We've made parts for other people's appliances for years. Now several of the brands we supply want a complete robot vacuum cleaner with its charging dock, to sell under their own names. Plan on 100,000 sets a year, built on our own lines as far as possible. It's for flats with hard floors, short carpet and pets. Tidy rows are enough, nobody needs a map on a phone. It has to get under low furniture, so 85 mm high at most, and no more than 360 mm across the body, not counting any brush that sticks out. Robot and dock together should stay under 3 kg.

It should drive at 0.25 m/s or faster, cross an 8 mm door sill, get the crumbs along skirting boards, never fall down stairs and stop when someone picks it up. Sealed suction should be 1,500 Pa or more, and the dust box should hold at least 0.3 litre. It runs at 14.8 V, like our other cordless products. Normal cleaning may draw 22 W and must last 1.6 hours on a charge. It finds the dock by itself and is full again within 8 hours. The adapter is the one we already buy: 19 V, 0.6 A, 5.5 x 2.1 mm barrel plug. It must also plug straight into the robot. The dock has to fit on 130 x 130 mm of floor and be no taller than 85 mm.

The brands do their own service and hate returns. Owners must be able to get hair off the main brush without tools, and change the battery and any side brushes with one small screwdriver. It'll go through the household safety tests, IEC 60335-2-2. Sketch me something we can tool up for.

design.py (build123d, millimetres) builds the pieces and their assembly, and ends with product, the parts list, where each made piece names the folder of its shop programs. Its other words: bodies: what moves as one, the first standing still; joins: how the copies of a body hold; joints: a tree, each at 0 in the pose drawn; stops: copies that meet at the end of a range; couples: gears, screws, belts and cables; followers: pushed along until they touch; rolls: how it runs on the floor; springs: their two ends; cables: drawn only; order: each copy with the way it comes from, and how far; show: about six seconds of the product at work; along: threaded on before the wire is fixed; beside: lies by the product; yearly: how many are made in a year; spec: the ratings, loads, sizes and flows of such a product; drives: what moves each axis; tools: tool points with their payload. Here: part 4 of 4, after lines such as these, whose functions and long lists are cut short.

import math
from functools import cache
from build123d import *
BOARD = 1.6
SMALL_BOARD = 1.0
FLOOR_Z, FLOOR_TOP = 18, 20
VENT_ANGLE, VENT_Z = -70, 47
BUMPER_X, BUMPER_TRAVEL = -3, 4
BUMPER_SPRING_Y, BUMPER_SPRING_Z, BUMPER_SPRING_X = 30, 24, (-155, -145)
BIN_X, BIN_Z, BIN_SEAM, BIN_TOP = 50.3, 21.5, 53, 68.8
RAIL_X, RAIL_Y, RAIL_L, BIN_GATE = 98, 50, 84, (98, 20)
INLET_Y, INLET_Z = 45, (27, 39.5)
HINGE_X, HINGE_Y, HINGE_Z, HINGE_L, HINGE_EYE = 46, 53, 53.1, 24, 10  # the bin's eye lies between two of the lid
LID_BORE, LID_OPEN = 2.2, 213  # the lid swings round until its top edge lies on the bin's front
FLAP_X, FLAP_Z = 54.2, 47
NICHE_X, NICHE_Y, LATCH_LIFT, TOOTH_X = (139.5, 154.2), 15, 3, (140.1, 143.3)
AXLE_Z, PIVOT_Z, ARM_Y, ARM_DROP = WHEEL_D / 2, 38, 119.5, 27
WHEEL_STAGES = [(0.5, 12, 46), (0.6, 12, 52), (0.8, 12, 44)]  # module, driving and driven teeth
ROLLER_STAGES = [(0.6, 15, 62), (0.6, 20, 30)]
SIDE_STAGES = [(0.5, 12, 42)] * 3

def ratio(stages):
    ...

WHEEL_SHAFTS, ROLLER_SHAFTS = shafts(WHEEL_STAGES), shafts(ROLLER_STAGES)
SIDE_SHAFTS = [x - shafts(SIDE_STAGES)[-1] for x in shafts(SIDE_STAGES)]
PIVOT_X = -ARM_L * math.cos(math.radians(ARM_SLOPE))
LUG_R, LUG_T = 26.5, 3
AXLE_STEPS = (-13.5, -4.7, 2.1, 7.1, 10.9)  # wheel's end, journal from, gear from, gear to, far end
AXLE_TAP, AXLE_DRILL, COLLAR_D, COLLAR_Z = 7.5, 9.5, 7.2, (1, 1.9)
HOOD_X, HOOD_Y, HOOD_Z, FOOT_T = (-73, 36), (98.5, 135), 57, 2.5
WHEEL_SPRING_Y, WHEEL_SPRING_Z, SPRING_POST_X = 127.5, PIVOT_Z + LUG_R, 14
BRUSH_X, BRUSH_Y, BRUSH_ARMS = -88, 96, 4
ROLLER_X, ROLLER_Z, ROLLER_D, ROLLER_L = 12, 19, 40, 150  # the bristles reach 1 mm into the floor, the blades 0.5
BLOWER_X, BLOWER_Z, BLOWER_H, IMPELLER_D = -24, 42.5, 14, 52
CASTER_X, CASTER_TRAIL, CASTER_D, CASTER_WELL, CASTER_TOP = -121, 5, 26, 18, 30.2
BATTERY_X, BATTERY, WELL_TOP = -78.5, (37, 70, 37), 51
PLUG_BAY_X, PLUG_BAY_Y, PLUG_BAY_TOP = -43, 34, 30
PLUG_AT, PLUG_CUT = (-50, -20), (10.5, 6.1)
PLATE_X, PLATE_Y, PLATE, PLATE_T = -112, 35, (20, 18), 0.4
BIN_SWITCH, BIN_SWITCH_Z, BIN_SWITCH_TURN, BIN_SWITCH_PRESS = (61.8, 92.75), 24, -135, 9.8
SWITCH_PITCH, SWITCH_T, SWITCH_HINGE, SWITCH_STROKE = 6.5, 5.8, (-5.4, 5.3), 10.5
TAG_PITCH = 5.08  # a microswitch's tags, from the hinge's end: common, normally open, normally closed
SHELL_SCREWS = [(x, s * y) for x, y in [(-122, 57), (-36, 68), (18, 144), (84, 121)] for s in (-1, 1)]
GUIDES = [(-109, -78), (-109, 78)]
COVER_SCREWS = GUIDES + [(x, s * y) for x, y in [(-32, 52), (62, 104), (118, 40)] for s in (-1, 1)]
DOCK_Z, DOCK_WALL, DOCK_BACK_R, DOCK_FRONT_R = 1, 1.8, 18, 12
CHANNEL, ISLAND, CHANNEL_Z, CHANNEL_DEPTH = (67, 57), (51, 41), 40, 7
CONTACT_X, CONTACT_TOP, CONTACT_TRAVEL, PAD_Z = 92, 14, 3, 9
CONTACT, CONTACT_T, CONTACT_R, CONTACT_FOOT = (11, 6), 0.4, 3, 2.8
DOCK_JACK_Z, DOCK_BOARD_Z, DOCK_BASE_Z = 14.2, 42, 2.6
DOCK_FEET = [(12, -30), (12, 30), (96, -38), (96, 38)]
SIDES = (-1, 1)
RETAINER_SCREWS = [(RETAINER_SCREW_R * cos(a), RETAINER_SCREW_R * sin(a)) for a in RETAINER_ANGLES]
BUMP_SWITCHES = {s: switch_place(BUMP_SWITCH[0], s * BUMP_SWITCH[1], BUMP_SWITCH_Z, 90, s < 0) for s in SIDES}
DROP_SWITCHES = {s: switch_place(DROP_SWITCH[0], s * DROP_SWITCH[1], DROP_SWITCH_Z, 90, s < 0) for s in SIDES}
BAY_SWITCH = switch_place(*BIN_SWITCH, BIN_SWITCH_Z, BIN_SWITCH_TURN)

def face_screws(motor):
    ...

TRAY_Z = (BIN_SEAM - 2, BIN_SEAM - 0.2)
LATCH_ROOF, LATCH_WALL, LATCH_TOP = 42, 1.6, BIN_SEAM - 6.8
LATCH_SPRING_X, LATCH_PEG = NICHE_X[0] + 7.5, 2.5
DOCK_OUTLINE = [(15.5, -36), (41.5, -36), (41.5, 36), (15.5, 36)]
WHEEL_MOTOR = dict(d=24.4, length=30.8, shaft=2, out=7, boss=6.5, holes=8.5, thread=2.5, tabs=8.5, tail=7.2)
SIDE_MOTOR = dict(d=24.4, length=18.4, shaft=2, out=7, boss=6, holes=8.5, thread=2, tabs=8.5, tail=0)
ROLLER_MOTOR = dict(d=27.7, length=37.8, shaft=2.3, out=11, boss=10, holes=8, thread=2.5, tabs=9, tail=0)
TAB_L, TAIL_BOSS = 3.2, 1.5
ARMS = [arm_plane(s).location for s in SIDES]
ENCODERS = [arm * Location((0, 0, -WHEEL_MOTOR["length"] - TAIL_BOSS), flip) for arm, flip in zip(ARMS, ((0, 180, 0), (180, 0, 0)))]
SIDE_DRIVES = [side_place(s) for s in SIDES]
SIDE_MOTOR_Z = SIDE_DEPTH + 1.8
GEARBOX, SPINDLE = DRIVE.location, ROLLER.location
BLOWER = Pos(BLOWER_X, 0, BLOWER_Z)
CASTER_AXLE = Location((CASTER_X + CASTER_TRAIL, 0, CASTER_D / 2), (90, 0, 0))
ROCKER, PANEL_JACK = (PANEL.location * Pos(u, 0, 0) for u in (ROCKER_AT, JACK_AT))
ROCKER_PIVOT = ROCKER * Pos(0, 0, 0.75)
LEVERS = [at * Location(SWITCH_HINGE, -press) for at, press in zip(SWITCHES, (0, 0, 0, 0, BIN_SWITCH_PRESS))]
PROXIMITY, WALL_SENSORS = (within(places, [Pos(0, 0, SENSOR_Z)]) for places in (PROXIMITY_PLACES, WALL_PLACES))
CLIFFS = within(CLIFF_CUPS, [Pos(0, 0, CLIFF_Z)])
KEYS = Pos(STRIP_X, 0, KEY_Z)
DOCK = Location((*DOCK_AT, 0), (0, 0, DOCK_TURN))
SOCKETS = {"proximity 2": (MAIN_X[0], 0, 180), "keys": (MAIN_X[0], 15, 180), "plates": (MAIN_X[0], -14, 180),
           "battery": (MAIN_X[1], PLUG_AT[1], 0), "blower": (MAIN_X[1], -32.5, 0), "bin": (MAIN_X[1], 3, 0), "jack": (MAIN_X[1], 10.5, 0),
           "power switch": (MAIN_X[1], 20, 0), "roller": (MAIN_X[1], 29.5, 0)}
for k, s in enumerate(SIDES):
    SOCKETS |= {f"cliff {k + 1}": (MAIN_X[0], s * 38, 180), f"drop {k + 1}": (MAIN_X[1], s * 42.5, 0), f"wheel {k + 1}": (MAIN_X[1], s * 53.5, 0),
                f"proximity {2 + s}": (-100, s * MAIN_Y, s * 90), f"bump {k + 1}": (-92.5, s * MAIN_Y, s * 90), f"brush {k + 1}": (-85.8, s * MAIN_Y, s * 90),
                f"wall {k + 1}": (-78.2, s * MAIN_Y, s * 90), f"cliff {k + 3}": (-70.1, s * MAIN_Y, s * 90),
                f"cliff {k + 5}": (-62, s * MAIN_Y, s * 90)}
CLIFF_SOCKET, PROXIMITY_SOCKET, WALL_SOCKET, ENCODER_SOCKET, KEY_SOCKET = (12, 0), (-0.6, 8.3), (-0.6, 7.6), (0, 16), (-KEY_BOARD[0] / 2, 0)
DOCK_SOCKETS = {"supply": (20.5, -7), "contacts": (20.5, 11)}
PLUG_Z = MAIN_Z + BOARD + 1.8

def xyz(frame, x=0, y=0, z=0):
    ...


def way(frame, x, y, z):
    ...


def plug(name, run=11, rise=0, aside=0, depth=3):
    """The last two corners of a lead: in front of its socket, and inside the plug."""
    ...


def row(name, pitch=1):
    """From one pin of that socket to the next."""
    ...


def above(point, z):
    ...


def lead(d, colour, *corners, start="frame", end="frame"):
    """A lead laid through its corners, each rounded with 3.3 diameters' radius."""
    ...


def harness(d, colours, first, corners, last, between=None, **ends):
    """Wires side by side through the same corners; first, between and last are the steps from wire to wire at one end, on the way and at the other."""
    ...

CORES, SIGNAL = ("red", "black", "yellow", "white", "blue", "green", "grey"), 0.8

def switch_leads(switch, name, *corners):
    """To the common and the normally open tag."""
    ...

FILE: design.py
def sensor_leads():
    leads = []
    for k, board in enumerate(PROXIMITY):
        name, top = f"proximity {k + 1}", xyz(board, *PROXIMITY_SOCKET, SMALL_BOARD + 3)
        leads += harness(SIGNAL, CORES[:5], way(board, 0, -1, 0), [top, above(top, 55), *plug(name, 14)], row(name))
    for k, (s, board) in enumerate(zip(SIDES, WALL_SENSORS)):
        name, top = f"wall {k + 1}", xyz(board, *WALL_SOCKET, SMALL_BOARD + 3)
        corners = [top, above(top, 65), (-62, top[1], 65), (SOCKETS[name][0], s * 120, 65), *plug(name, 14)]
        leads += harness(SIGNAL, CORES[:4], way(board, 0, -1, 0), corners, row(name), (0, 0, 1))
    for k, board in enumerate(CLIFFS[:4]):
        name, top, s = f"cliff {k + 1}", xyz(board, *CLIFF_SOCKET, SMALL_BOARD + 3), SIDES[k % 2]
        over_hood = [above(top, HOOD_Z + 2.5), (-30, s * 134, HOOD_Z + 2.5), (-62, s * 134, HOOD_Z + 2.5), (SOCKETS[name][0], s * 120, HOOD_Z + 2.5)]
        leads += harness(SIGNAL, CORES[:4], way(board, 0, 1, 0), [top, *(over_hood if k > 1 else [above(top, 50)]), *plug(name)], row(name), (0, 0, 1))
    for k, (s, board) in enumerate(zip(SIDES, CLIFFS[4:])):  # the rear ones' leads pass between the hood and the shell's post
        name, top = f"cliff {k + 5}", xyz(board, *CLIFF_SOCKET, SMALL_BOARD + 3)
        round_hood = [above(top, 32), (top[0], s * 136.6, 32), (4, s * 136.6, 32), (4, s * 136.6, 65), (-62, s * 134, 65), (-62, s * 120, 65)]
        leads += harness(SIGNAL, CORES[:4], way(board, 0, 1, 0), [top, *round_hood, *plug(name, 14)], row(name), (-s, 0, -s))
    for k, s in enumerate(SIDES):
        tags, end = xyz(BUMP_SWITCHES[s], -TAG_PITCH / 2, -4, SWITCH_T / 2), plug(f"bump {k + 1}")
        leads += switch_leads(BUMP_SWITCHES[s], f"bump {k + 1}", above(tags, tags[2] + 0.6), above(tags, 44), above(end[0], 49), *end)
        tags = xyz(DROP_SWITCHES[s], -TAG_PITCH / 2, -5, SWITCH_T / 2)
        leads += switch_leads(DROP_SWITCHES[s], f"drop {k + 1}", tags, (-25, tags[1], tags[2]), (-25, s * 104, tags[2]), (-30, s * 96, tags[2]),
                              (-29, s * 58, PLUG_Z), *plug(f"drop {k + 1}"))
    tags = xyz(BAY_SWITCH, -TAG_PITCH / 2, -4, SWITCH_T / 2 + 0.6)
    leads += switch_leads(BAY_SWITCH, "bin", tags, above(tags, 45), (35, 66, 60), (14, 33, 61), (-33, 18.5, 61), *plug("bin", 10))
    mouth = xyz(KEYS, KEY_SOCKET[0] + 3, KEY_SOCKET[1], -1.5)
    loop = [(x, y, mouth[2]) for x, y in ((-129, 0), (-129, -44), (-136, -44), (-136, 44), (-129, 44))]  # 200 mm, so that the top shell can stand beside the chassis
    return leads + harness(SIGNAL, CORES, (0, 1, 0), [mouth, *loop, *plug("keys")], row("keys"), (0, 0, 1))


def motor_leads():
    leads = []
    for k, s in enumerate(SIDES):
        name, mouth = f"wheel {k + 1}", xyz(ENCODERS[k], *ENCODER_SOCKET, SMALL_BOARD + 1.8)
        leads += harness(1, ("blue", "red", "yellow", "green", "black", "white"), way(ENCODERS[k], -1.5, 0, 0),
                         [mouth, above(mouth, 67), (-44, s * 75, 67), *plug(name, 14)], row(name, 1.5), start=f"{HANDS[k]} arm")
        for t, colour in zip(SIDES, CORES):
            end = plug(f"brush {k + 1}", 9, 0.6, t, 5)
            tab = (BRUSH_X + 0.8, s * (BRUSH_Y + SIDE_SHAFTS[0]) + t * SIDE_MOTOR["tabs"], FLOOR_TOP + SIDE_MOTOR_Z + SIDE_MOTOR["length"] + 2.3)
            leads.append(lead(1, colour, tab, above(end[0], tab[2]), *end))
    for t, colour in zip(SIDES, CORES):
        tab = xyz(GEARBOX, t * ROLLER_MOTOR["tabs"], 0, 0.2 - ROLLER_MOTOR["length"] - TAB_L)
        leads.append(lead(1.3, colour, tab, (-27, 39, tab[2] + 3), *plug("roller", 11, 0.6, t, 5)))
    end = plug("blower", 10, 0.6, depth=5)
    return leads + harness(1.2, CORES[:4], (-0.9, 0.9, 0), [xyz(BLOWER, -9.5, -9.6, -6), (-39.5, -24, BLOWER_Z - 6), above(end[0], BLOWER_Z - 6), *end], row("blower", 2))


def power_leads():
    (x, y), low, colours = PLUG_AT, WELL_TOP - BATTERY[2] + 2, ("red", "white", "black")
    leads = []
    for k, colour in enumerate(colours):  # 65 mm long: the pack comes out of its well before it is unplugged
        pin, outlet = x + 3 * (k - 1), PLUG_BAY_Y - 8 + 2 * k
        leads.append(lead(1.5, colour, (BATTERY_X + 15, outlet, low), (pin, outlet, low), (pin, y, low), (pin, y, PLUG_BAY_TOP - 8)))
    leads += harness(1.5, colours, (3, 0, 0), [(x, y, PLUG_BAY_TOP + 8), (x, y, 44), *plug("battery", 8.5, 2.6, depth=9)], row("battery", 3.96))
    for k, (u, colour) in enumerate(((0, "red"), (5, "orange"))):
        leads.append(lead(1.6, colour, xyz(ROCKER, u, 0, -16.5), xyz(ROCKER, u, 0, -22), (42 - 2 * k, 100, 58), (33 - 2 * k, 66, 65), (12, 38 + 2 * k, 65),
                          *plug("power switch", 16, 2.6, 3.96 * (k - 0.5), 9)))
    leads += harness(1.2, CORES[:2], way(PANEL_JACK, 3, 0, 0), [xyz(PANEL_JACK, 0, 0, -13), xyz(PANEL_JACK, 0, 0, -16), (41, 104, 52), (37, 66, 68), (14, 35, 68),
                                                               (-32, 20, 66), *plug("jack", 11, 0.6, depth=5)], row("jack", 4))
    for s, colour in zip(SIDES, ("black", "red")):
        tag, end = (PLATE_X, s * (PLATE_Y - PLATE[1] / 2 + 2), FLOOR_TOP + PLATE_T), plug("plates", 10.5, 0.6, -2 * s, 5)
        round_caster = [(end[0][0], 12, 36)] if s > 0 else []
        leads.append(lead(1.2, colour, tag, above(tag, 36), *round_caster, above(end[0], 36), *end))
    return leads


def dock_leads():
    """Both pairs rise behind the board, and are plugged in from above before the cap goes on."""
    behind, top = DOCK_OUTLINE[0][0] - 3.3, DOCK_BOARD_Z + BOARD

    def into(x, y):
        return [(behind, y, DOCK_BOARD_Z - 8), (behind, y, top + 15), (x, y, top + 15), (x, y, top + 3)]

    corners = [(CHANNEL_DEPTH + 13, 0, DOCK_JACK_Z), (26, 0, DOCK_JACK_Z), (26, 0, 24), *into(*DOCK_SOCKETS["supply"])]
    leads = harness(1.1, CORES[:2], way(DOCK, 0, -3, 0), [xyz(DOCK, *c) for c in corners], way(DOCK, 0, -2, 0))
    x, y = DOCK_SOCKETS["contacts"]
    foot = (CONTACT_X - CONTACT[0] / 2 - 2.6, PAD_Z - DOCK_WALL - CONTACT_T - 0.5)
    for k, (s, colour) in enumerate(zip(SIDES, ("black", "red"))):
        corners = [*into(x, y + 2 * s)[::-1], (35, y + 2 * s, 18), (39, s * 31, 3.4), (81.5, s * PLATE_Y, 3.4), (foot[0], s * PLATE_Y, foot[1])]
        leads.append(lead(1.1, colour, *[xyz(DOCK, *c) for c in corners], end=f"dock contact {k + 1}"))
    return leads


# ======================================================================== product
HANDS = ("left", "right")
WHITE, BLACK, GREY, IVORY = "white plastic", "black plastic", "dark grey plastic", "#ece7d8 plastic"
UP, DOWN, FRONT, REAR, LEFT, RIGHT = [0, 0, 1], [0, 0, -1], [-1, 0, 0], [1, 0, 0], [0, -1, 0], [0, 1, 0]
OUT, IN = (LEFT, RIGHT), (RIGHT, LEFT)
SWITCH_NAMES = ("left bump switch", "right bump switch", "left drop switch", "right drop switch", "bin switch")
BIN_DRAW, FLAP_OPEN, ROCKER_THROW = 230, 93, 22


def made(material, finish, *names, **words):
    return {name: {"folder": name.lower().replace(" ", "_"), "material": material, "finish": finish, **words} for name in names}


def bought(designation, *names, **words):
    return {name: {"bought": designation, **words} for name in names}


def can_motor(name, designation, motor, grams):
    threads = [{"male": False, "d": motor["thread"], "pitch": 0.45 if motor["thread"] > 2 else 0.4, "from": [x, y, 0], "to": [x, y, -3]} for x, y in face_screws(motor)]
    return (bought(designation, name, finish="zinc steel", material="steel", grams=grams, threads=threads)
            | bought(designation, f"{name} shaft", finish="steel", material="steel"))


def copies(name, count, group=0):
    """So many copies of a piece: the first lot of them, or a later one."""
    return [f"{name}-{group * count + i + 1}" for i in range(count)]


def of(k, *names):
    return [f"{name}-{k + 1}" for name in names]


def put(names, side=None, travel=30, **words):
    step = {"put": [names] if isinstance(names, str) else names}
    return step | ({"from": list(side), "travel": travel} if side else {}) | words


def group(name, *steps):
    return {"group": name, "steps": list(steps)}


def hinge(name, on, moves, at, axis, **words):
    return {"name": name, "type": "hinge", "on": on, "moves": moves, "at": list(at), "axis": list(axis), **words}


def slide(name, on, moves, at, axis, travel, **words):
    return {"name": name, "type": "slide", "on": on, "moves": moves, "at": list(at), "axis": list(axis), "range": [0, travel], **words}


def train(joints, on, frame, positions):
    """A hinge for each shaft of a gear train, from the motor to the output; its body has the same name."""
    return [hinge(name, on, name, xyz(frame, x, 0, 5), way(frame, 0, 0, 1)) for name, x in zip(joints, positions)]


def meshes(joints, stages, gears):
    return [{"follows": joints[i], "drive": joints[i + 1], "ratio": -b / a, "between": gears[i:i + 2]} for i, (_, a, b) in reversed(list(enumerate(stages)))]


WHEEL_TRAINS = [[f"{hand} {name}" for name in ("wheel rotor", "first gear", "second gear", "wheel")] for hand in HANDS]
BRUSH_TRAINS = [[f"{hand} {name}" for name in ("brush rotor", "upper side gear", "lower side gear", "side brush")] for hand in HANDS]
ROLLER_TRAIN = ["roller rotor", "roller cluster", "roller"]
GEAR_CASES, HOODS = (["Left " + name + "-1", "Right " + name + "-1"] for name in ("gear case", "hood"))


def side_bodies(k):
    return {f"{HANDS[k]} arm": [GEAR_CASES[k], *of(k, "Gear cover", "Wheel motor", "Encoder board", "Axle bush", "Cover bush"),
                                *copies("Gear cover screw", 3, k), *copies("Wheel motor screw", 2, k), *copies("Gear pin", 2, k)],
            **dict(zip(WHEEL_TRAINS[k], (of(k, "Wheel motor shaft", "Motor pinion", "Encoder magnet"), of(k, "First gear"), of(k, "Second gear"),
                                         of(k, "Axle", "Axle gear", "Wheel hub", "Tyre", "Wheel screw")))),
            **dict(zip(BRUSH_TRAINS[k], (of(k, "Side motor shaft") + of(k + 2, "Motor pinion"), of(2 * k, "Side gear"), of(2 * k + 1, "Side gear"),
                                         of(k, "Brush gear", "Brush core", "Brush hub", "Brush screw") + copies("Bristle tuft", BRUSH_ARMS, k)))),
            f"dock contact {k + 1}": of(k, "Dock contact")}


def side_joins(k):
    pairs = {"press": [of(k, "Motor pinion", "Wheel motor shaft"), of(k, "Encoder magnet", "Wheel motor shaft"), of(k, "Axle gear", "Axle"),
                       of(k, "Wheel hub", "Axle"), of(k, "Cover bush", "Gear cover"), of(k, "Output bush", "Side case"),
                       of(k + 2, "Motor pinion") + of(k, "Side motor shaft"), of(k, "Hinge pin") + ["Bin-1"],
                       *[[name, GEAR_CASES[k]] for name in of(k, "Axle bush") + copies("Gear pin", 2, k)],
                       *[[name, *of(k, "Side case")] for name in copies("Side gear pin", 2, k)]],
             "solder": [of(k, "Encoder board", "Wheel motor")],
             "glue": [of(k, "Felt washer", "Side case")],
             "overmould": [of(k, "Tyre", "Wheel hub")] + [[*of(k, "Brush hub"), name] for name in of(k, "Brush core") + copies("Bristle tuft", BRUSH_ARMS, k)],
             "stake": [of(k, "Charging plate") + ["Chassis-1"]]}
    return [[*pair, kind] for kind in pairs for pair in pairs[kind]]


def side_joints(k):
    arm, y = f"{HANDS[k]} arm", SIDES[k] * PLATE_Y
    return [hinge(f"{HANDS[k]} suspension", "frame", arm, xyz(ARMS[k], 0, 0, -10), RIGHT, range=[0, ARM_DROP], lifted=True, holds_by="load"),
            *train(WHEEL_TRAINS[k], arm, ARMS[k], WHEEL_SHAFTS), *train(BRUSH_TRAINS[k], "frame", SIDE_DRIVES[k], SIDE_SHAFTS),
            slide(f"dock contact {k + 1}", "frame", f"dock contact {k + 1}", xyz(DOCK, CONTACT_X, y, PAD_Z), DOWN, CONTACT_TRAVEL)]


def side_stops(k):
    return [{"joint": f"{HANDS[k]} suspension", "at": at, "between": [GEAR_CASES[k], HOODS[k]]} for at in (0, ARM_DROP)] + [
        {"joint": f"dock contact {k + 1}", "at": at, "between": [*of(k, "Dock contact"), name]} for at, name in ((0, "Dock body-1"), (CONTACT_TRAVEL, "Dock base-1"))]


def side_springs(k):
    s = SIDES[k]
    wheel, bumper = (s * WHEEL_SPRING_Y, WHEEL_SPRING_Z), (s * BUMPER_SPRING_Y, BUMPER_SPRING_Z)
    return [{"copy": f"Wheel spring-{k + 1}", "from": [f"{HANDS[k]} arm", [PIVOT_X + LUG_T / 2, *wheel]], "to": ["frame", [SPRING_POST_X, *wheel]]},
            {"copy": f"Bumper spring-{k + 1}", "from": ["bumper", [BUMPER_SPRING_X[0], *bumper]], "to": ["frame", [BUMPER_SPRING_X[1], *bumper]]},
            {"copy": f"Contact spring-{k + 1}", "from": ["frame", list(xyz(DOCK, CONTACT_X, s * PLATE_Y, DOCK_BASE_Z))],
             "to": [f"dock contact {k + 1}", list(xyz(DOCK, CONTACT_X, s * PLATE_Y, CONTACT_TOP - CONTACT_T))]}]


def wheel_module(k):
    hand, out, inward = HANDS[k], OUT[k], IN[k]
    return [group(f"{hand} gear cover", put(of(k, "Gear cover")), put(of(k, "Cover bush"), inward)),
            group(f"{hand} wheel", put(of(k, "Wheel hub")), put(of(k, "Tyre"), in_place="poured")),
            group(f"{hand} arm", put(GEAR_CASES[k]), put(of(k, "Axle bush") + copies("Gear pin", 2, k), out),
                  put(of(k, "Wheel motor", "Wheel motor shaft"), inward, 40), put(copies("Wheel motor screw", 2, k), out),
                  put(of(k, "Motor pinion"), out), put(of(k, "Encoder board"), inward), put(of(k, "Encoder magnet"), inward),
                  *[put(of(k, name), out) for name in ("Axle", "Axle gear", "First gear", "Second gear")],
                  put(f"@{hand} gear cover", out), put(copies("Gear cover screw", 3, k), out),
                  put(f"@{hand} wheel", inward), put(of(k, "Wheel screw"), inward)),
            group(f"{hand} hood", put(HOODS[k]), put(of(k + 2, "Microswitch", "Microswitch lever"), UP), put(of(k + 2, "Switch screw"), UP)),
            put(f"@{hand} arm", UP, 80), put(f"@{hand} hood", UP, 60), put(copies("Hood screw", 3, k), UP, 60), put(of(k, "Wheel spring"), UP)]


def side_drive(k):
    hand = HANDS[k]
    return [group(f"{hand} side motor", put(of(k, "Side cover")), put(of(k, "Side motor", "Side motor shaft"), UP),
                  put(copies("Side motor screw", 2, k), DOWN), put(of(k + 2, "Motor pinion"), DOWN)),
            group(f"{hand} side drive", put(of(k, "Side case")), put(of(k, "Output bush") + copies("Side gear pin", 2, k), UP),
                  put(of(k, "Brush gear"), UP), put(of(2 * k + 1, "Side gear"), UP), put(of(2 * k, "Side gear"), UP),
                  put(f"@{hand} side motor", UP), put(copies("Side cover screw", 2, k), UP), put(of(k, "Felt washer"), DOWN)),
            put(f"@{hand} side drive", UP, 70), put(copies("Side case screw", 2, k), UP, 60)]


def side_brush(k):
    return [group(f"{HANDS[k]} brush", put(of(k, "Brush core") + copies("Bristle tuft", BRUSH_ARMS, k)), put(of(k, "Brush hub"), in_place="poured")),
            put(f"@{HANDS[k]} brush", DOWN), put(of(k, "Brush screw"), DOWN)]


def speed(rpm, stages):
    """Degrees a second after the gearing."""
    return int(6 * rpm / ratio(stages))


def sweeping(turns):
    """Both side brushes sweep inward, the roller throws the dirt rearward up the guard, and the impeller turns toward its outlet."""
    return {"left side brush": -360 * turns, "right side brush": 360 * turns, "roller": -720 * turns, "blower": -1440 * turns}


def both(listing):
    return listing(0) + listing(1)


product = {
    "name": "Robot vacuum cleaner with dock",
    "yearly": 100000,
    "pieces": {
        **made("ABS", WHITE, "Top shell", "Switch panel", "Bumper", "Dock body", "Dock cap", "Dock base"),
        **made("ABS", "light grey plastic", "Chassis", "Bottom cover", "Battery hatch", "Retainer", "Left hood", "Right hood"),
        **made("ABS", GREY, "Wheel hub", "Side case", "Side cover", "Brush core", "Roller housing", "Drive cover", "Roller guard", "Roller core",
               "Intake duct", "Intake cover", "Exhaust duct", "Exhaust cover"),
        **made("ABS", BLACK, "Cliff cup", "Proximity shroud", "Wall shroud", "Beam mask"),
        **made("PC", BLACK, "Touch strip", "Bumper window", "Dock window"),  # smoked: they look black, but pass the lamps' light and infrared
        **made("PC", "clear", "Bin", "Bin lid", "Latch cap"),
        **made("PA6-GF30", BLACK, "Left gear case", "Right gear case", "Gear cover", "Drive case"),
        **made("acetal (POM)", IVORY, "First gear", "Axle gear", "Side gear", "Brush gear", "Roller gear", "Drive cap", "Idle cap", "Bearing block", "Caster fork",
               "Bin latch"),
        **made("PA6", IVORY, "Second gear", "Roller cluster gear", "Caster roller"),
        **made("PP", "grey plastic", "Filter tray", "Inlet flap"),
        **made("TPE", GREY, "Brush hub", "Roller blade", "Tray seal"),
        **made("TPE", "black rubber", "Tyre"),
        **made("rubber", "black rubber", "Buffer strip", "Guard lip", "Blower washer"),
        **made("foam", "dark grey rubber", "Inlet gasket", "Outlet gasket", "Blower gasket", "Battery pad", "Foam filter"),
        **made("foam", "white rubber", "Lid tape"),
        **made("felt", "grey felt", "Felt washer"),
        **made("brass C360", "brass", "Motor pinion"), **made("sintered bronze", "bronze", "Roller pinion"),
        **made("free-cutting steel 11SMnPb30", "blackened steel", "Axle",
               threads=[{"male": False, "d": 2.5, "pitch": 0.45, "from": [0, 0, AXLE_STEPS[0]], "to": [0, 0, AXLE_STEPS[0] + AXLE_TAP]}]),
        **made("mild steel S235", "zinc steel", "Nose weight"),
        **made("brass C260", "nickel", "Charging plate", set=True), **made("brass C260", "nickel", "Dock contact"),
        **made("spring steel", "steel", "Wheel spring", "Bumper spring", "Latch spring", "Contact spring", "Touch spring"),
        **made("FR4", "green plastic", "Main board", "Touch board", "Cliff board", "Proximity board", "Wall board", "Encoder board", "Dock board"),
        **can_motor("Wheel motor", "DC motor 370, 12 V 0.3 A, 5500 rpm, knurled shaft, with rear shaft", WHEEL_MOTOR, 51),
        **can_motor("Side motor", "DC motor 310, 12 V 0.12 A, 6400 rpm, knurled shaft", SIDE_MOTOR, 28),
        **can_motor("Roller motor", "DC motor 385, 12 V 0.9 A, 7750 rpm, knurled shaft", ROLLER_MOTOR, 70),
        **bought("brushless blower motor 14.8 V 20 W, 1800 Pa sealed at 18000 rpm, with driver, scroll and impeller", "Blower", finish=BLACK, material="plastic", grams=62),
        **bought("brushless blower motor 14.8 V 20 W, 1800 Pa sealed at 18000 rpm, with driver, scroll and impeller", "Impeller", finish=IVORY, material="plastic", grams=23),
        **bought("lithium-ion battery pack 4 x 18650, 14.8 V 2600 mAh, with protection and thermistor", "Battery pack", finish="blue plastic", grams=200),
        # The socket and the pack's plug in it are drawn as one piece
        **bought("snap-in wire-to-wire connector, 3-pole, 3 mm pitch, 8.5 A", "Battery connector", finish=WHITE, material="plastic", grams=1),
        **bought("microswitch with hinged lever, 12.8 x 6.5 x 5.8, 3 A", "Microswitch", finish=BLACK, material="plastic", grams=0.6),
        **bought("microswitch with hinged lever, 12.8 x 6.5 x 5.8, 3 A", "Microswitch lever", finish="steel", material="steel", grams=0.1),
        **bought("snap-in rocker switch for a cut-out of 13.5 x 8.5, 1-pole, 6 A", "Power switch", "Power switch rocker", finish=BLACK, material="plastic", grams=1),
        **bought("toughened glass 295 x 2.5, white-backed, with a slot and ground edges", "Lid", finish="white paint", material="glass"),
        **bought("JACK 5.5x2.1", "Jack"), **bought("ISO4035 M8x1", "Jack nut"), **bought("FOOT 10x1", "Dock foot"),
        **bought("encoder magnet 14 x 3, 6 poles on its face, plastic-bonded ferrite, push fit on a 2 mm shaft", "Encoder magnet", finish=BLACK, material="ferrite",
                 grams=1.6),
        **{name: {"bought": f"sintered bronze bush {size}", "finish": "bronze", "material": "sintered bronze"}
           for name, size in (("Axle bush", "6 x 9 x 5"), ("Cover bush", "4 x 8 x 4"), ("Output bush", "6 x 10 x 6"), ("Roller bush", "3 x 6 x 4"))},
        **bought("nylon bristle tuft 3 x 56", "Bristle tuft", finish=BLACK, material="nylon bristles", grams=0.3),
        **bought("nylon strip brush, T-back 4 x 150", "Bristle strip", finish=BLACK, material="nylon bristles", grams=3),
        **bought("nylon filter mesh, 60 mesh, 48 x 90", "Filter mesh", finish=WHITE, material="nylon", grams=1),
        **bought("pleated filter element E11, 48 x 90 x 10", "Pleated filter", finish=WHITE, material="paper", grams=9),
        **bought("TAPPING 2.9x9.5", "Shell screw", "Caster screw"),
        **bought("TAPPING 2.6x8", "Hood screw", "Side case screw", "Housing screw", "Intake screw", "Exhaust screw", "Main board screw", "Dock screw",
                 "Cover screw", "Hatch screw"),
        **bought("TAPPING 2.6x10", "Blower screw", "Dock board screw"),
        **bought("TAPPING 2.2x6.5", "Retainer screw", "Side cover screw", "Brush screw", "Cliff screw"),
        **bought("TAPPING 1.9x5", "Touch board screw"), **bought("TAPPING 1.9x10", "Switch screw"),
        **bought("TAPPING 2.2x8", "Gear cover screw", "Drive cover screw", "Proximity screw"), **bought("TAPPING 2.2x19", "Drive screw", "Weight screw"),
        # The machine screws are bought with a thread-locking patch
        **bought("ISO7045 M2.5x4", "Wheel motor screw", "Roller motor screw"), **bought("ISO7045 M2x4", "Side motor screw"),
        **bought("ISO7045 M2.5x8", "Wheel screw"), **bought("ISO7089 M3", "Caster washer"),
        # These pins are drawn plain, without the knurl that bites into their seats
        **{name: {"bought": f"hardened steel pin 2 x {length}, knurled {where}", "finish": "steel", "material": "steel"}
           for name, length, where in (("Hinge pin", HINGE_L, "in the middle"), ("Gear pin", 12, "at one end"), ("Side gear pin", 14, "at one end"),
                                       ("Caster pin", 18, "at one end"))},
        **bought("hardened steel shaft 3 x 18, ground to d9", "Roller pin", finish="steel", material="steel"),
    },
    "bodies": {
        "frame": ["Chassis-1"], **side_bodies(0), **side_bodies(1),
        "bumper": of(0, "Bumper", "Bumper window", "Buffer strip", "Retainer") + copies("Retainer screw", len(RETAINER_SCREWS)),
        "caster fork": of(0, "Caster fork", "Caster pin", "Caster washer", "Caster screw"),
        "caster roller": ["Caster roller-1"],
        "roller rotor": of(0, "Roller motor shaft", "Roller pinion"),
        "roller cluster": ["Roller cluster gear-1"],
        "roller": of(0, "Roller gear", "Roller core", "Drive cap", "Idle cap", "Roller pin") + copies("Roller blade", 2) + copies("Bristle strip", 2),
        "impeller": ["Impeller-1"],
        "bin": of(0, "Bin", "Filter tray", "Tray seal", "Filter mesh", "Foam filter", "Pleated filter", "Latch cap", "Latch spring") + copies("Hinge pin", 2),
        "bin lid": ["Bin lid-1"], "latch": ["Bin latch-1"], "flap": ["Inlet flap-1"], "rocker": ["Power switch rocker-1"],
        **{name: of(k, "Microswitch lever") for k, name in enumerate(SWITCH_NAMES)},
    },
    "joins": [
        *both(side_joins),
        *[[*of(0, a, b), "glue"] for a, b in (("Lid", "Lid tape"), ("Lid tape", "Top shell"), ("Touch strip", "Top shell"), ("Bumper window", "Bumper"),
                                              ("Buffer strip", "Bumper"), ("Guard lip", "Roller guard"), ("Inlet gasket", "Chassis"),
                                              ("Battery pad", "Battery hatch"), ("Blower gasket", "Blower"), ("Dock window", "Dock body"))],
        *[[name, "Chassis-1", "glue"] for name in copies("Outlet gasket", 2)],
        *[[name, "Touch board-1", "solder"] for name in copies("Touch spring", 2)],
        *[[name, "Dock base-1", "glue"] for name in copies("Dock foot", len(DOCK_FEET))],
        *[[*of(0, a, b), "weld"] for a, b in (("Intake cover", "Intake duct"), ("Exhaust cover", "Exhaust duct"), ("Latch cap", "Bin"))],
        *[[*of(0, a, b), "press"] for a, b in (("Caster pin", "Caster fork"), ("Roller pinion", "Roller motor shaft"), ("Drive cap", "Roller core"),
                                               ("Idle cap", "Roller core"), ("Roller pin", "Idle cap"), ("Roller bush", "Bearing block"),
                                               ("Pleated filter", "Filter tray"))],
        ["Output bush-3", "Drive case-1", "press"], ["Gear pin-5", "Drive case-1", "press"], ["Battery connector-1", "Chassis-1", "snap"],
        ["Tray seal-1", "Filter tray-1", "overmould"], ["Roller guard-1", "Chassis-1", "snap"], ["Power switch-1", "Switch panel-1", "snap"],
    ],

    "joints": [
        *both(side_joints), *train(ROLLER_TRAIN, "frame", GEARBOX, ROLLER_SHAFTS),
        hinge("blower", "frame", "impeller", xyz(BLOWER), UP),
        hinge("caster swivel", "frame", "caster fork", (CASTER_X, 0, CASTER_TOP + 4), UP),
        hinge("caster roll", "caster fork", "caster roller", xyz(CASTER_AXLE), RIGHT),
        slide("bumper", "frame", "bumper", (GUIDES[0][0], 0, FLOOR_Z), REAR, BUMPER_TRAVEL),
        slide("bin", "frame", "bin", (RAIL_X, 0, BIN_Z), REAR, BIN_DRAW, comes_out=True, after={"latch": LATCH_LIFT}, holds_by=["Bin latch-1", "Chassis-1"]),
        slide("latch", "bin", "latch", (LATCH_SPRING_X, 0, 35), UP, LATCH_LIFT),
        hinge("bin lid", "bin", "bin lid", (HINGE_X, 0, HINGE_Z), LEFT, range=[0, LID_OPEN], after={"latch": LATCH_LIFT, "bin": BIN_DRAW}, holds_by="hand",
              lifted=True),  # only the bin is lifted, to be emptied
        hinge("flap", "bin", "flap", (FLAP_X, 0, FLAP_Z), LEFT, range=[0, FLAP_OPEN], holds_by="load"),
        hinge("power switch", "frame", "rocker", xyz(ROCKER_PIVOT), way(ROCKER, 0, -1, 0), range=[0, ROCKER_THROW],
              holds_by=["Power switch rocker-1", "Power switch-1"]),
        *[hinge(name, "frame", name, xyz(at, 0, 0, SWITCH_T / 2), way(at, 0, 0, -1), range=[-press, SWITCH_STROKE - press])
          for name, at, press in zip(SWITCH_NAMES, LEVERS, (0, 0, 0, 0, BIN_SWITCH_PRESS))],
    ],
    "stops": [
        *both(side_stops),
        *[{"joint": "bumper", "at": at, "between": ["Retainer-1", "Chassis-1"]} for at in (0, BUMPER_TRAVEL)],
        {"joint": "latch", "at": 0, "between": ["Bin latch-1", "Bin-1"]},
        {"joint": "latch", "at": LATCH_LIFT, "between": ["Bin latch-1", "Latch cap-1"]},
        *[{"joint": "bin lid", "at": at, "between": ["Bin lid-1", "Bin-1"]} for at in (0, LID_OPEN)],
        {"joint": "flap", "at": 0, "between": ["Inlet flap-1", "Bin-1"]},
    ],
    "couples": [
        *both(lambda k: meshes(WHEEL_TRAINS[k], WHEEL_STAGES, of(k, "Motor pinion", "First gear", "Second gear", "Axle gear"))),
        *both(lambda k: meshes(BRUSH_TRAINS[k], SIDE_STAGES, of(k + 2, "Motor pinion") + copies("Side gear", 2, k) + of(k, "Brush gear"))),
        *meshes(ROLLER_TRAIN, ROLLER_STAGES, of(0, "Roller pinion", "Roller cluster gear", "Roller gear")),
    ],
    "followers": [{"joint": name, "between": [*of(k, "Microswitch lever"), pusher], "toward": -1}
                  for k, (name, pusher) in enumerate(zip(SWITCH_NAMES, ["Bumper-1", "Bumper-1", *GEAR_CASES, "Bin-1"]))],
    # Springs are drawn as tubes; a wheel spring's hooks go through the lug's eye and round the hood's post
    "springs": [*both(side_springs), {"copy": "Latch spring-1", "from": ["latch", [LATCH_SPRING_X, 0, LATCH_ROOF]],
                                      "to": ["bin", [LATCH_SPRING_X, 0, TRAY_Z[0]]]}],
    "rolls": {"along": FRONT, "wheels": [["left wheel", "Tyre-1"], ["right wheel", "Tyre-2"], ["caster roll", "Caster roller-1"]]},
    "drives": [
        *both(lambda k: [{"joint": f"{HANDS[k]} wheel", "by": of(k, "Wheel motor", "Wheel motor shaft"), "rated": 0.1, "peak": 0.3,
                          "speed": speed(5500, WHEEL_STAGES)},
                         {"joint": f"{HANDS[k]} side brush", "by": of(k, "Side motor", "Side motor shaft"), "rated": 0.025, "peak": 0.08,
                          "speed": speed(6400, SIDE_STAGES)}]),
        {"joint": "roller", "by": of(0, "Roller motor", "Roller motor shaft"), "rated": 0.04, "peak": 0.15, "speed": speed(7750, ROLLER_STAGES)},
        {"joint": "blower", "by": of(0, "Blower", "Impeller"), "rated": 0.009, "peak": 0.015, "speed": 90000},
    ],
    "tools": [{"on": "Bin-1", "at": [100, 0, BIN_Z + 10], "payload_kg": 0.15}],
    # Rails: VBAT 14.8 V, 3 A (6.2 A with every motor stalled) from the pack through its 8.5 A connector, a 5 A slow fuse and then the 6 A power
    #   switch, on 10 A sockets. The switch cuts all drives. The pack unplugs in the bay behind its well.
    #   VCHG 19 V, 0.6 A from the plates or the jack, through diodes to a four-cell charger: 0.5 A, 16.8 V, with trickle, end of charge and the pack's
    #   thermistor. It needs no controller and feeds the pack ahead of the switch, so it revives a flat pack and charges with the switch off.
    #   Both charging inlets, and the dock's contacts, have three-pole plugs with the middle pole empty, so that no two-pole lead fits them.
    #   3.3 V, 0.3 A from a step-down converter that VBAT or VCHG feeds.
    # Wheel motors (1 A peak): an H-bridge each; one six-core lead to the encoder board carries motor, VBAT, ground and two Hall signals in quadrature.
    # Side motors (0.4 A peak), roller motor (2 A peak): low-side switches with flywheel diodes and shunts; two wires each.
    # Blower (1.4 A): VBAT, ground, PWM and speed signal in a four-core lead. There are no brakes; the bridges short the wheel motors.
    # Cliff, proximity and wall boards, touch board, bump, drop and bin switches: 3.3 V and controller inputs, a lead each.
    # Dock: 19 V, 0.6 A from its jack to the dock board, and through a fuse to the two contacts. The mains adapter is left out
    "cables": power_leads() + motor_leads() + sensor_leads() + dock_leads(),
    "order": [
        put("Chassis-1"),
        put(copies("Cliff cup", 6), UP, 60), put(copies("Cliff board", 6), UP, 60), put(copies("Cliff screw", 6), UP, 60),
        *[put(of(k, "Microswitch", "Microswitch lever"), UP, 60) for k in (0, 1, 4)], put([f"Switch screw-{k}" for k in (1, 2, 5)], UP, 60),
        put("Battery connector-1", DOWN, 40), put(copies("Charging plate", 2), DOWN),
        group("caster", put("Caster fork-1"), put("Caster roller-1", DOWN), put("Caster pin-1", LEFT)),
        put("@caster", DOWN, 40), put("Caster washer-1", UP, 50), put("Caster screw-1", UP, 50),
        put("Nose weight-1", UP, 40), put(copies("Weight screw", 2), UP, 40),
        *both(wheel_module), *both(side_drive),
        group("roller drive", put("Drive case-1"), put(["Output bush-3", "Gear pin-5"], RIGHT), put(of(0, "Roller motor", "Roller motor shaft"), LEFT),
              put(copies("Roller motor screw", 2), RIGHT),
              *[put(name, RIGHT) for name in of(0, "Roller pinion", "Roller gear", "Roller cluster gear", "Drive cover", "Drive cover screw")]),
        group("roller housing", put("Roller housing-1"), put("@roller drive", RIGHT, 60), put(copies("Drive screw", 2), RIGHT)),
        put("@roller housing", UP, 80), put(copies("Housing screw", 4), UP, 60),
        put(copies("Blower washer", 2), UP, 40), put(of(0, "Blower", "Impeller"), UP, 50), put(copies("Blower screw", 2), UP, 40), put("Blower gasket-1", UP),
        put("Outlet gasket-2", FRONT, 10),
        *[step for duct in ("Intake", "Exhaust") for step in (
            group(duct.lower(), put(f"{duct} duct-1"), put(f"{duct} cover-1", UP)), put(f"@{duct.lower()}", UP, 40), put(copies(f"{duct} screw", 2), UP, 40))],
        put(of(0, "Inlet gasket", "Outlet gasket"), REAR, 120),
        *[put(copies(f"Proximity {name}", 3) + copies(f"Wall {name}", 2), UP, 40) for name in ("board", "shroud")], put(copies("Proximity screw", 5), UP, 40),
        put("Main board-1", UP), put(copies("Main board screw", 4), UP),
        group("filter", put("Filter tray-1"), put("Tray seal-1", in_place="poured"), *[put(name, UP) for name in of(0, "Filter mesh", "Foam filter", "Pleated filter")]),
        group("bin", put("Bin-1"), *[put(name, UP, 40) for name in of(0, "Inlet flap", "Bin latch", "Latch spring", "Latch cap") + ["@filter", "Bin lid-1"]],
              put("Hinge pin-1", LEFT), put("Hinge pin-2", RIGHT)),
        put("@bin", UP, 70),
        group("switch panel", put("Switch panel-1"), put(of(0, "Power switch", "Power switch rocker"), way(ROCKER, 0, 0, 1)),
              put("Jack-1", way(ROCKER, 0, 0, 1)), put("Jack nut-1", way(ROCKER, 0, 0, -1), 15)),
        put("@switch panel", UP, 60),
        group("touch board", put("Touch board-1"), put(copies("Touch spring", 2), UP)),
        group("top", put("Top shell-1"), put("Lid tape-1", UP), put("Lid-1", UP), put("Touch strip-1", UP), put("@touch board", DOWN, 60),
              put(copies("Touch board screw", 2), DOWN, 60)),
        put("@top", UP, 60), put(copies("Shell screw", len(SHELL_SCREWS)), DOWN, 70),
        put(copies("Bumper spring", 2), FRONT),
        group("bumper", put("Bumper-1"), put(of(0, "Bumper window", "Buffer strip"), FRONT, 140)),
        put("@bumper", FRONT, 170), put("Retainer-1", DOWN), put(copies("Retainer screw", len(RETAINER_SCREWS)), DOWN),
        put("Bottom cover-1", DOWN), put(copies("Cover screw", len(COVER_SCREWS)), DOWN),
        put("Battery pack-1", DOWN, 60),
        group("hatch", put("Battery hatch-1"), put("Battery pad-1", UP)), put("@hatch", DOWN), put(copies("Hatch screw", 2), DOWN),
        group("bearing block", put("Bearing block-1"), put("Roller bush-1", RIGHT)),
        group("roller", put("Roller core-1"), put(copies("Roller blade", 2) + copies("Bristle strip", 2), LEFT, 155), put("Drive cap-1", RIGHT),
              put("Idle cap-1", LEFT), put("Roller pin-1", LEFT), put("@bearing block", LEFT)),
        put("@roller", path=[[0, -5.5, 0], [0, 0, -45]]),
        group("guard", put("Roller guard-1"), put("Guard lip-1", FRONT)), put("@guard", DOWN),
        *both(side_brush),
        group("dock base", put("Dock base-1"), put(copies("Dock foot", len(DOCK_FEET)), DOWN)),
        group("dock", put("Dock body-1"), put("Jack-2", way(DOCK, -1, 0, 0)), put("Jack nut-2", way(DOCK, 1, 0, 0), 15), put("Dock window-1", UP, 70),
              put(copies("Dock contact", 2), DOWN), put(copies("Contact spring", 2), DOWN), put("@dock base", DOWN, 70),
              put("Dock board-1", UP, 40), put("Beam mask-1", UP, 40), put(copies("Dock board screw", 2), UP, 40), put("Dock cap-1", UP),
              put(copies("Dock screw", 2), DOWN, 70)),
        put("@dock", UP, 80),
    ],
    "beside": ["Dock base-1", *copies("Dock foot", len(DOCK_FEET))],
    "show": [
        {"light": True, "seconds": 0.4},
        {"move": {"roll": -200, "flap": 50, **sweeping(2)}, "seconds": 2, "steady": True},
        {"move": {"roll": 0, **sweeping(4)}, "seconds": 2, "steady": True},
        {"move": {"bumper": BUMPER_TRAVEL, "flap": 0}, "seconds": 0.3},
        {"move": {"bumper": 0, "latch": LATCH_LIFT}, "seconds": 0.3},
        {"move": {"bin": BIN_DRAW}, "seconds": 0.8},
        {"move": {"bin lid": 80}, "seconds": 0.7},
    ],
    # Watts and hours are those of normal suction; with every motor at its rating it takes 41 W and runs 0.9 h
    "spec": {"grams": 2600, "volts": 14.8, "watts": 22, "run_hours": 1.6,
             "flows": [{"of": "air", "bar": 0.02, "in": [ROLLER_X + 27, 0, INLET_Z[0] + 5], "out": [56, -125, VENT_Z + 2], "open": {"flap": 50}, "bore": 8}]},
}
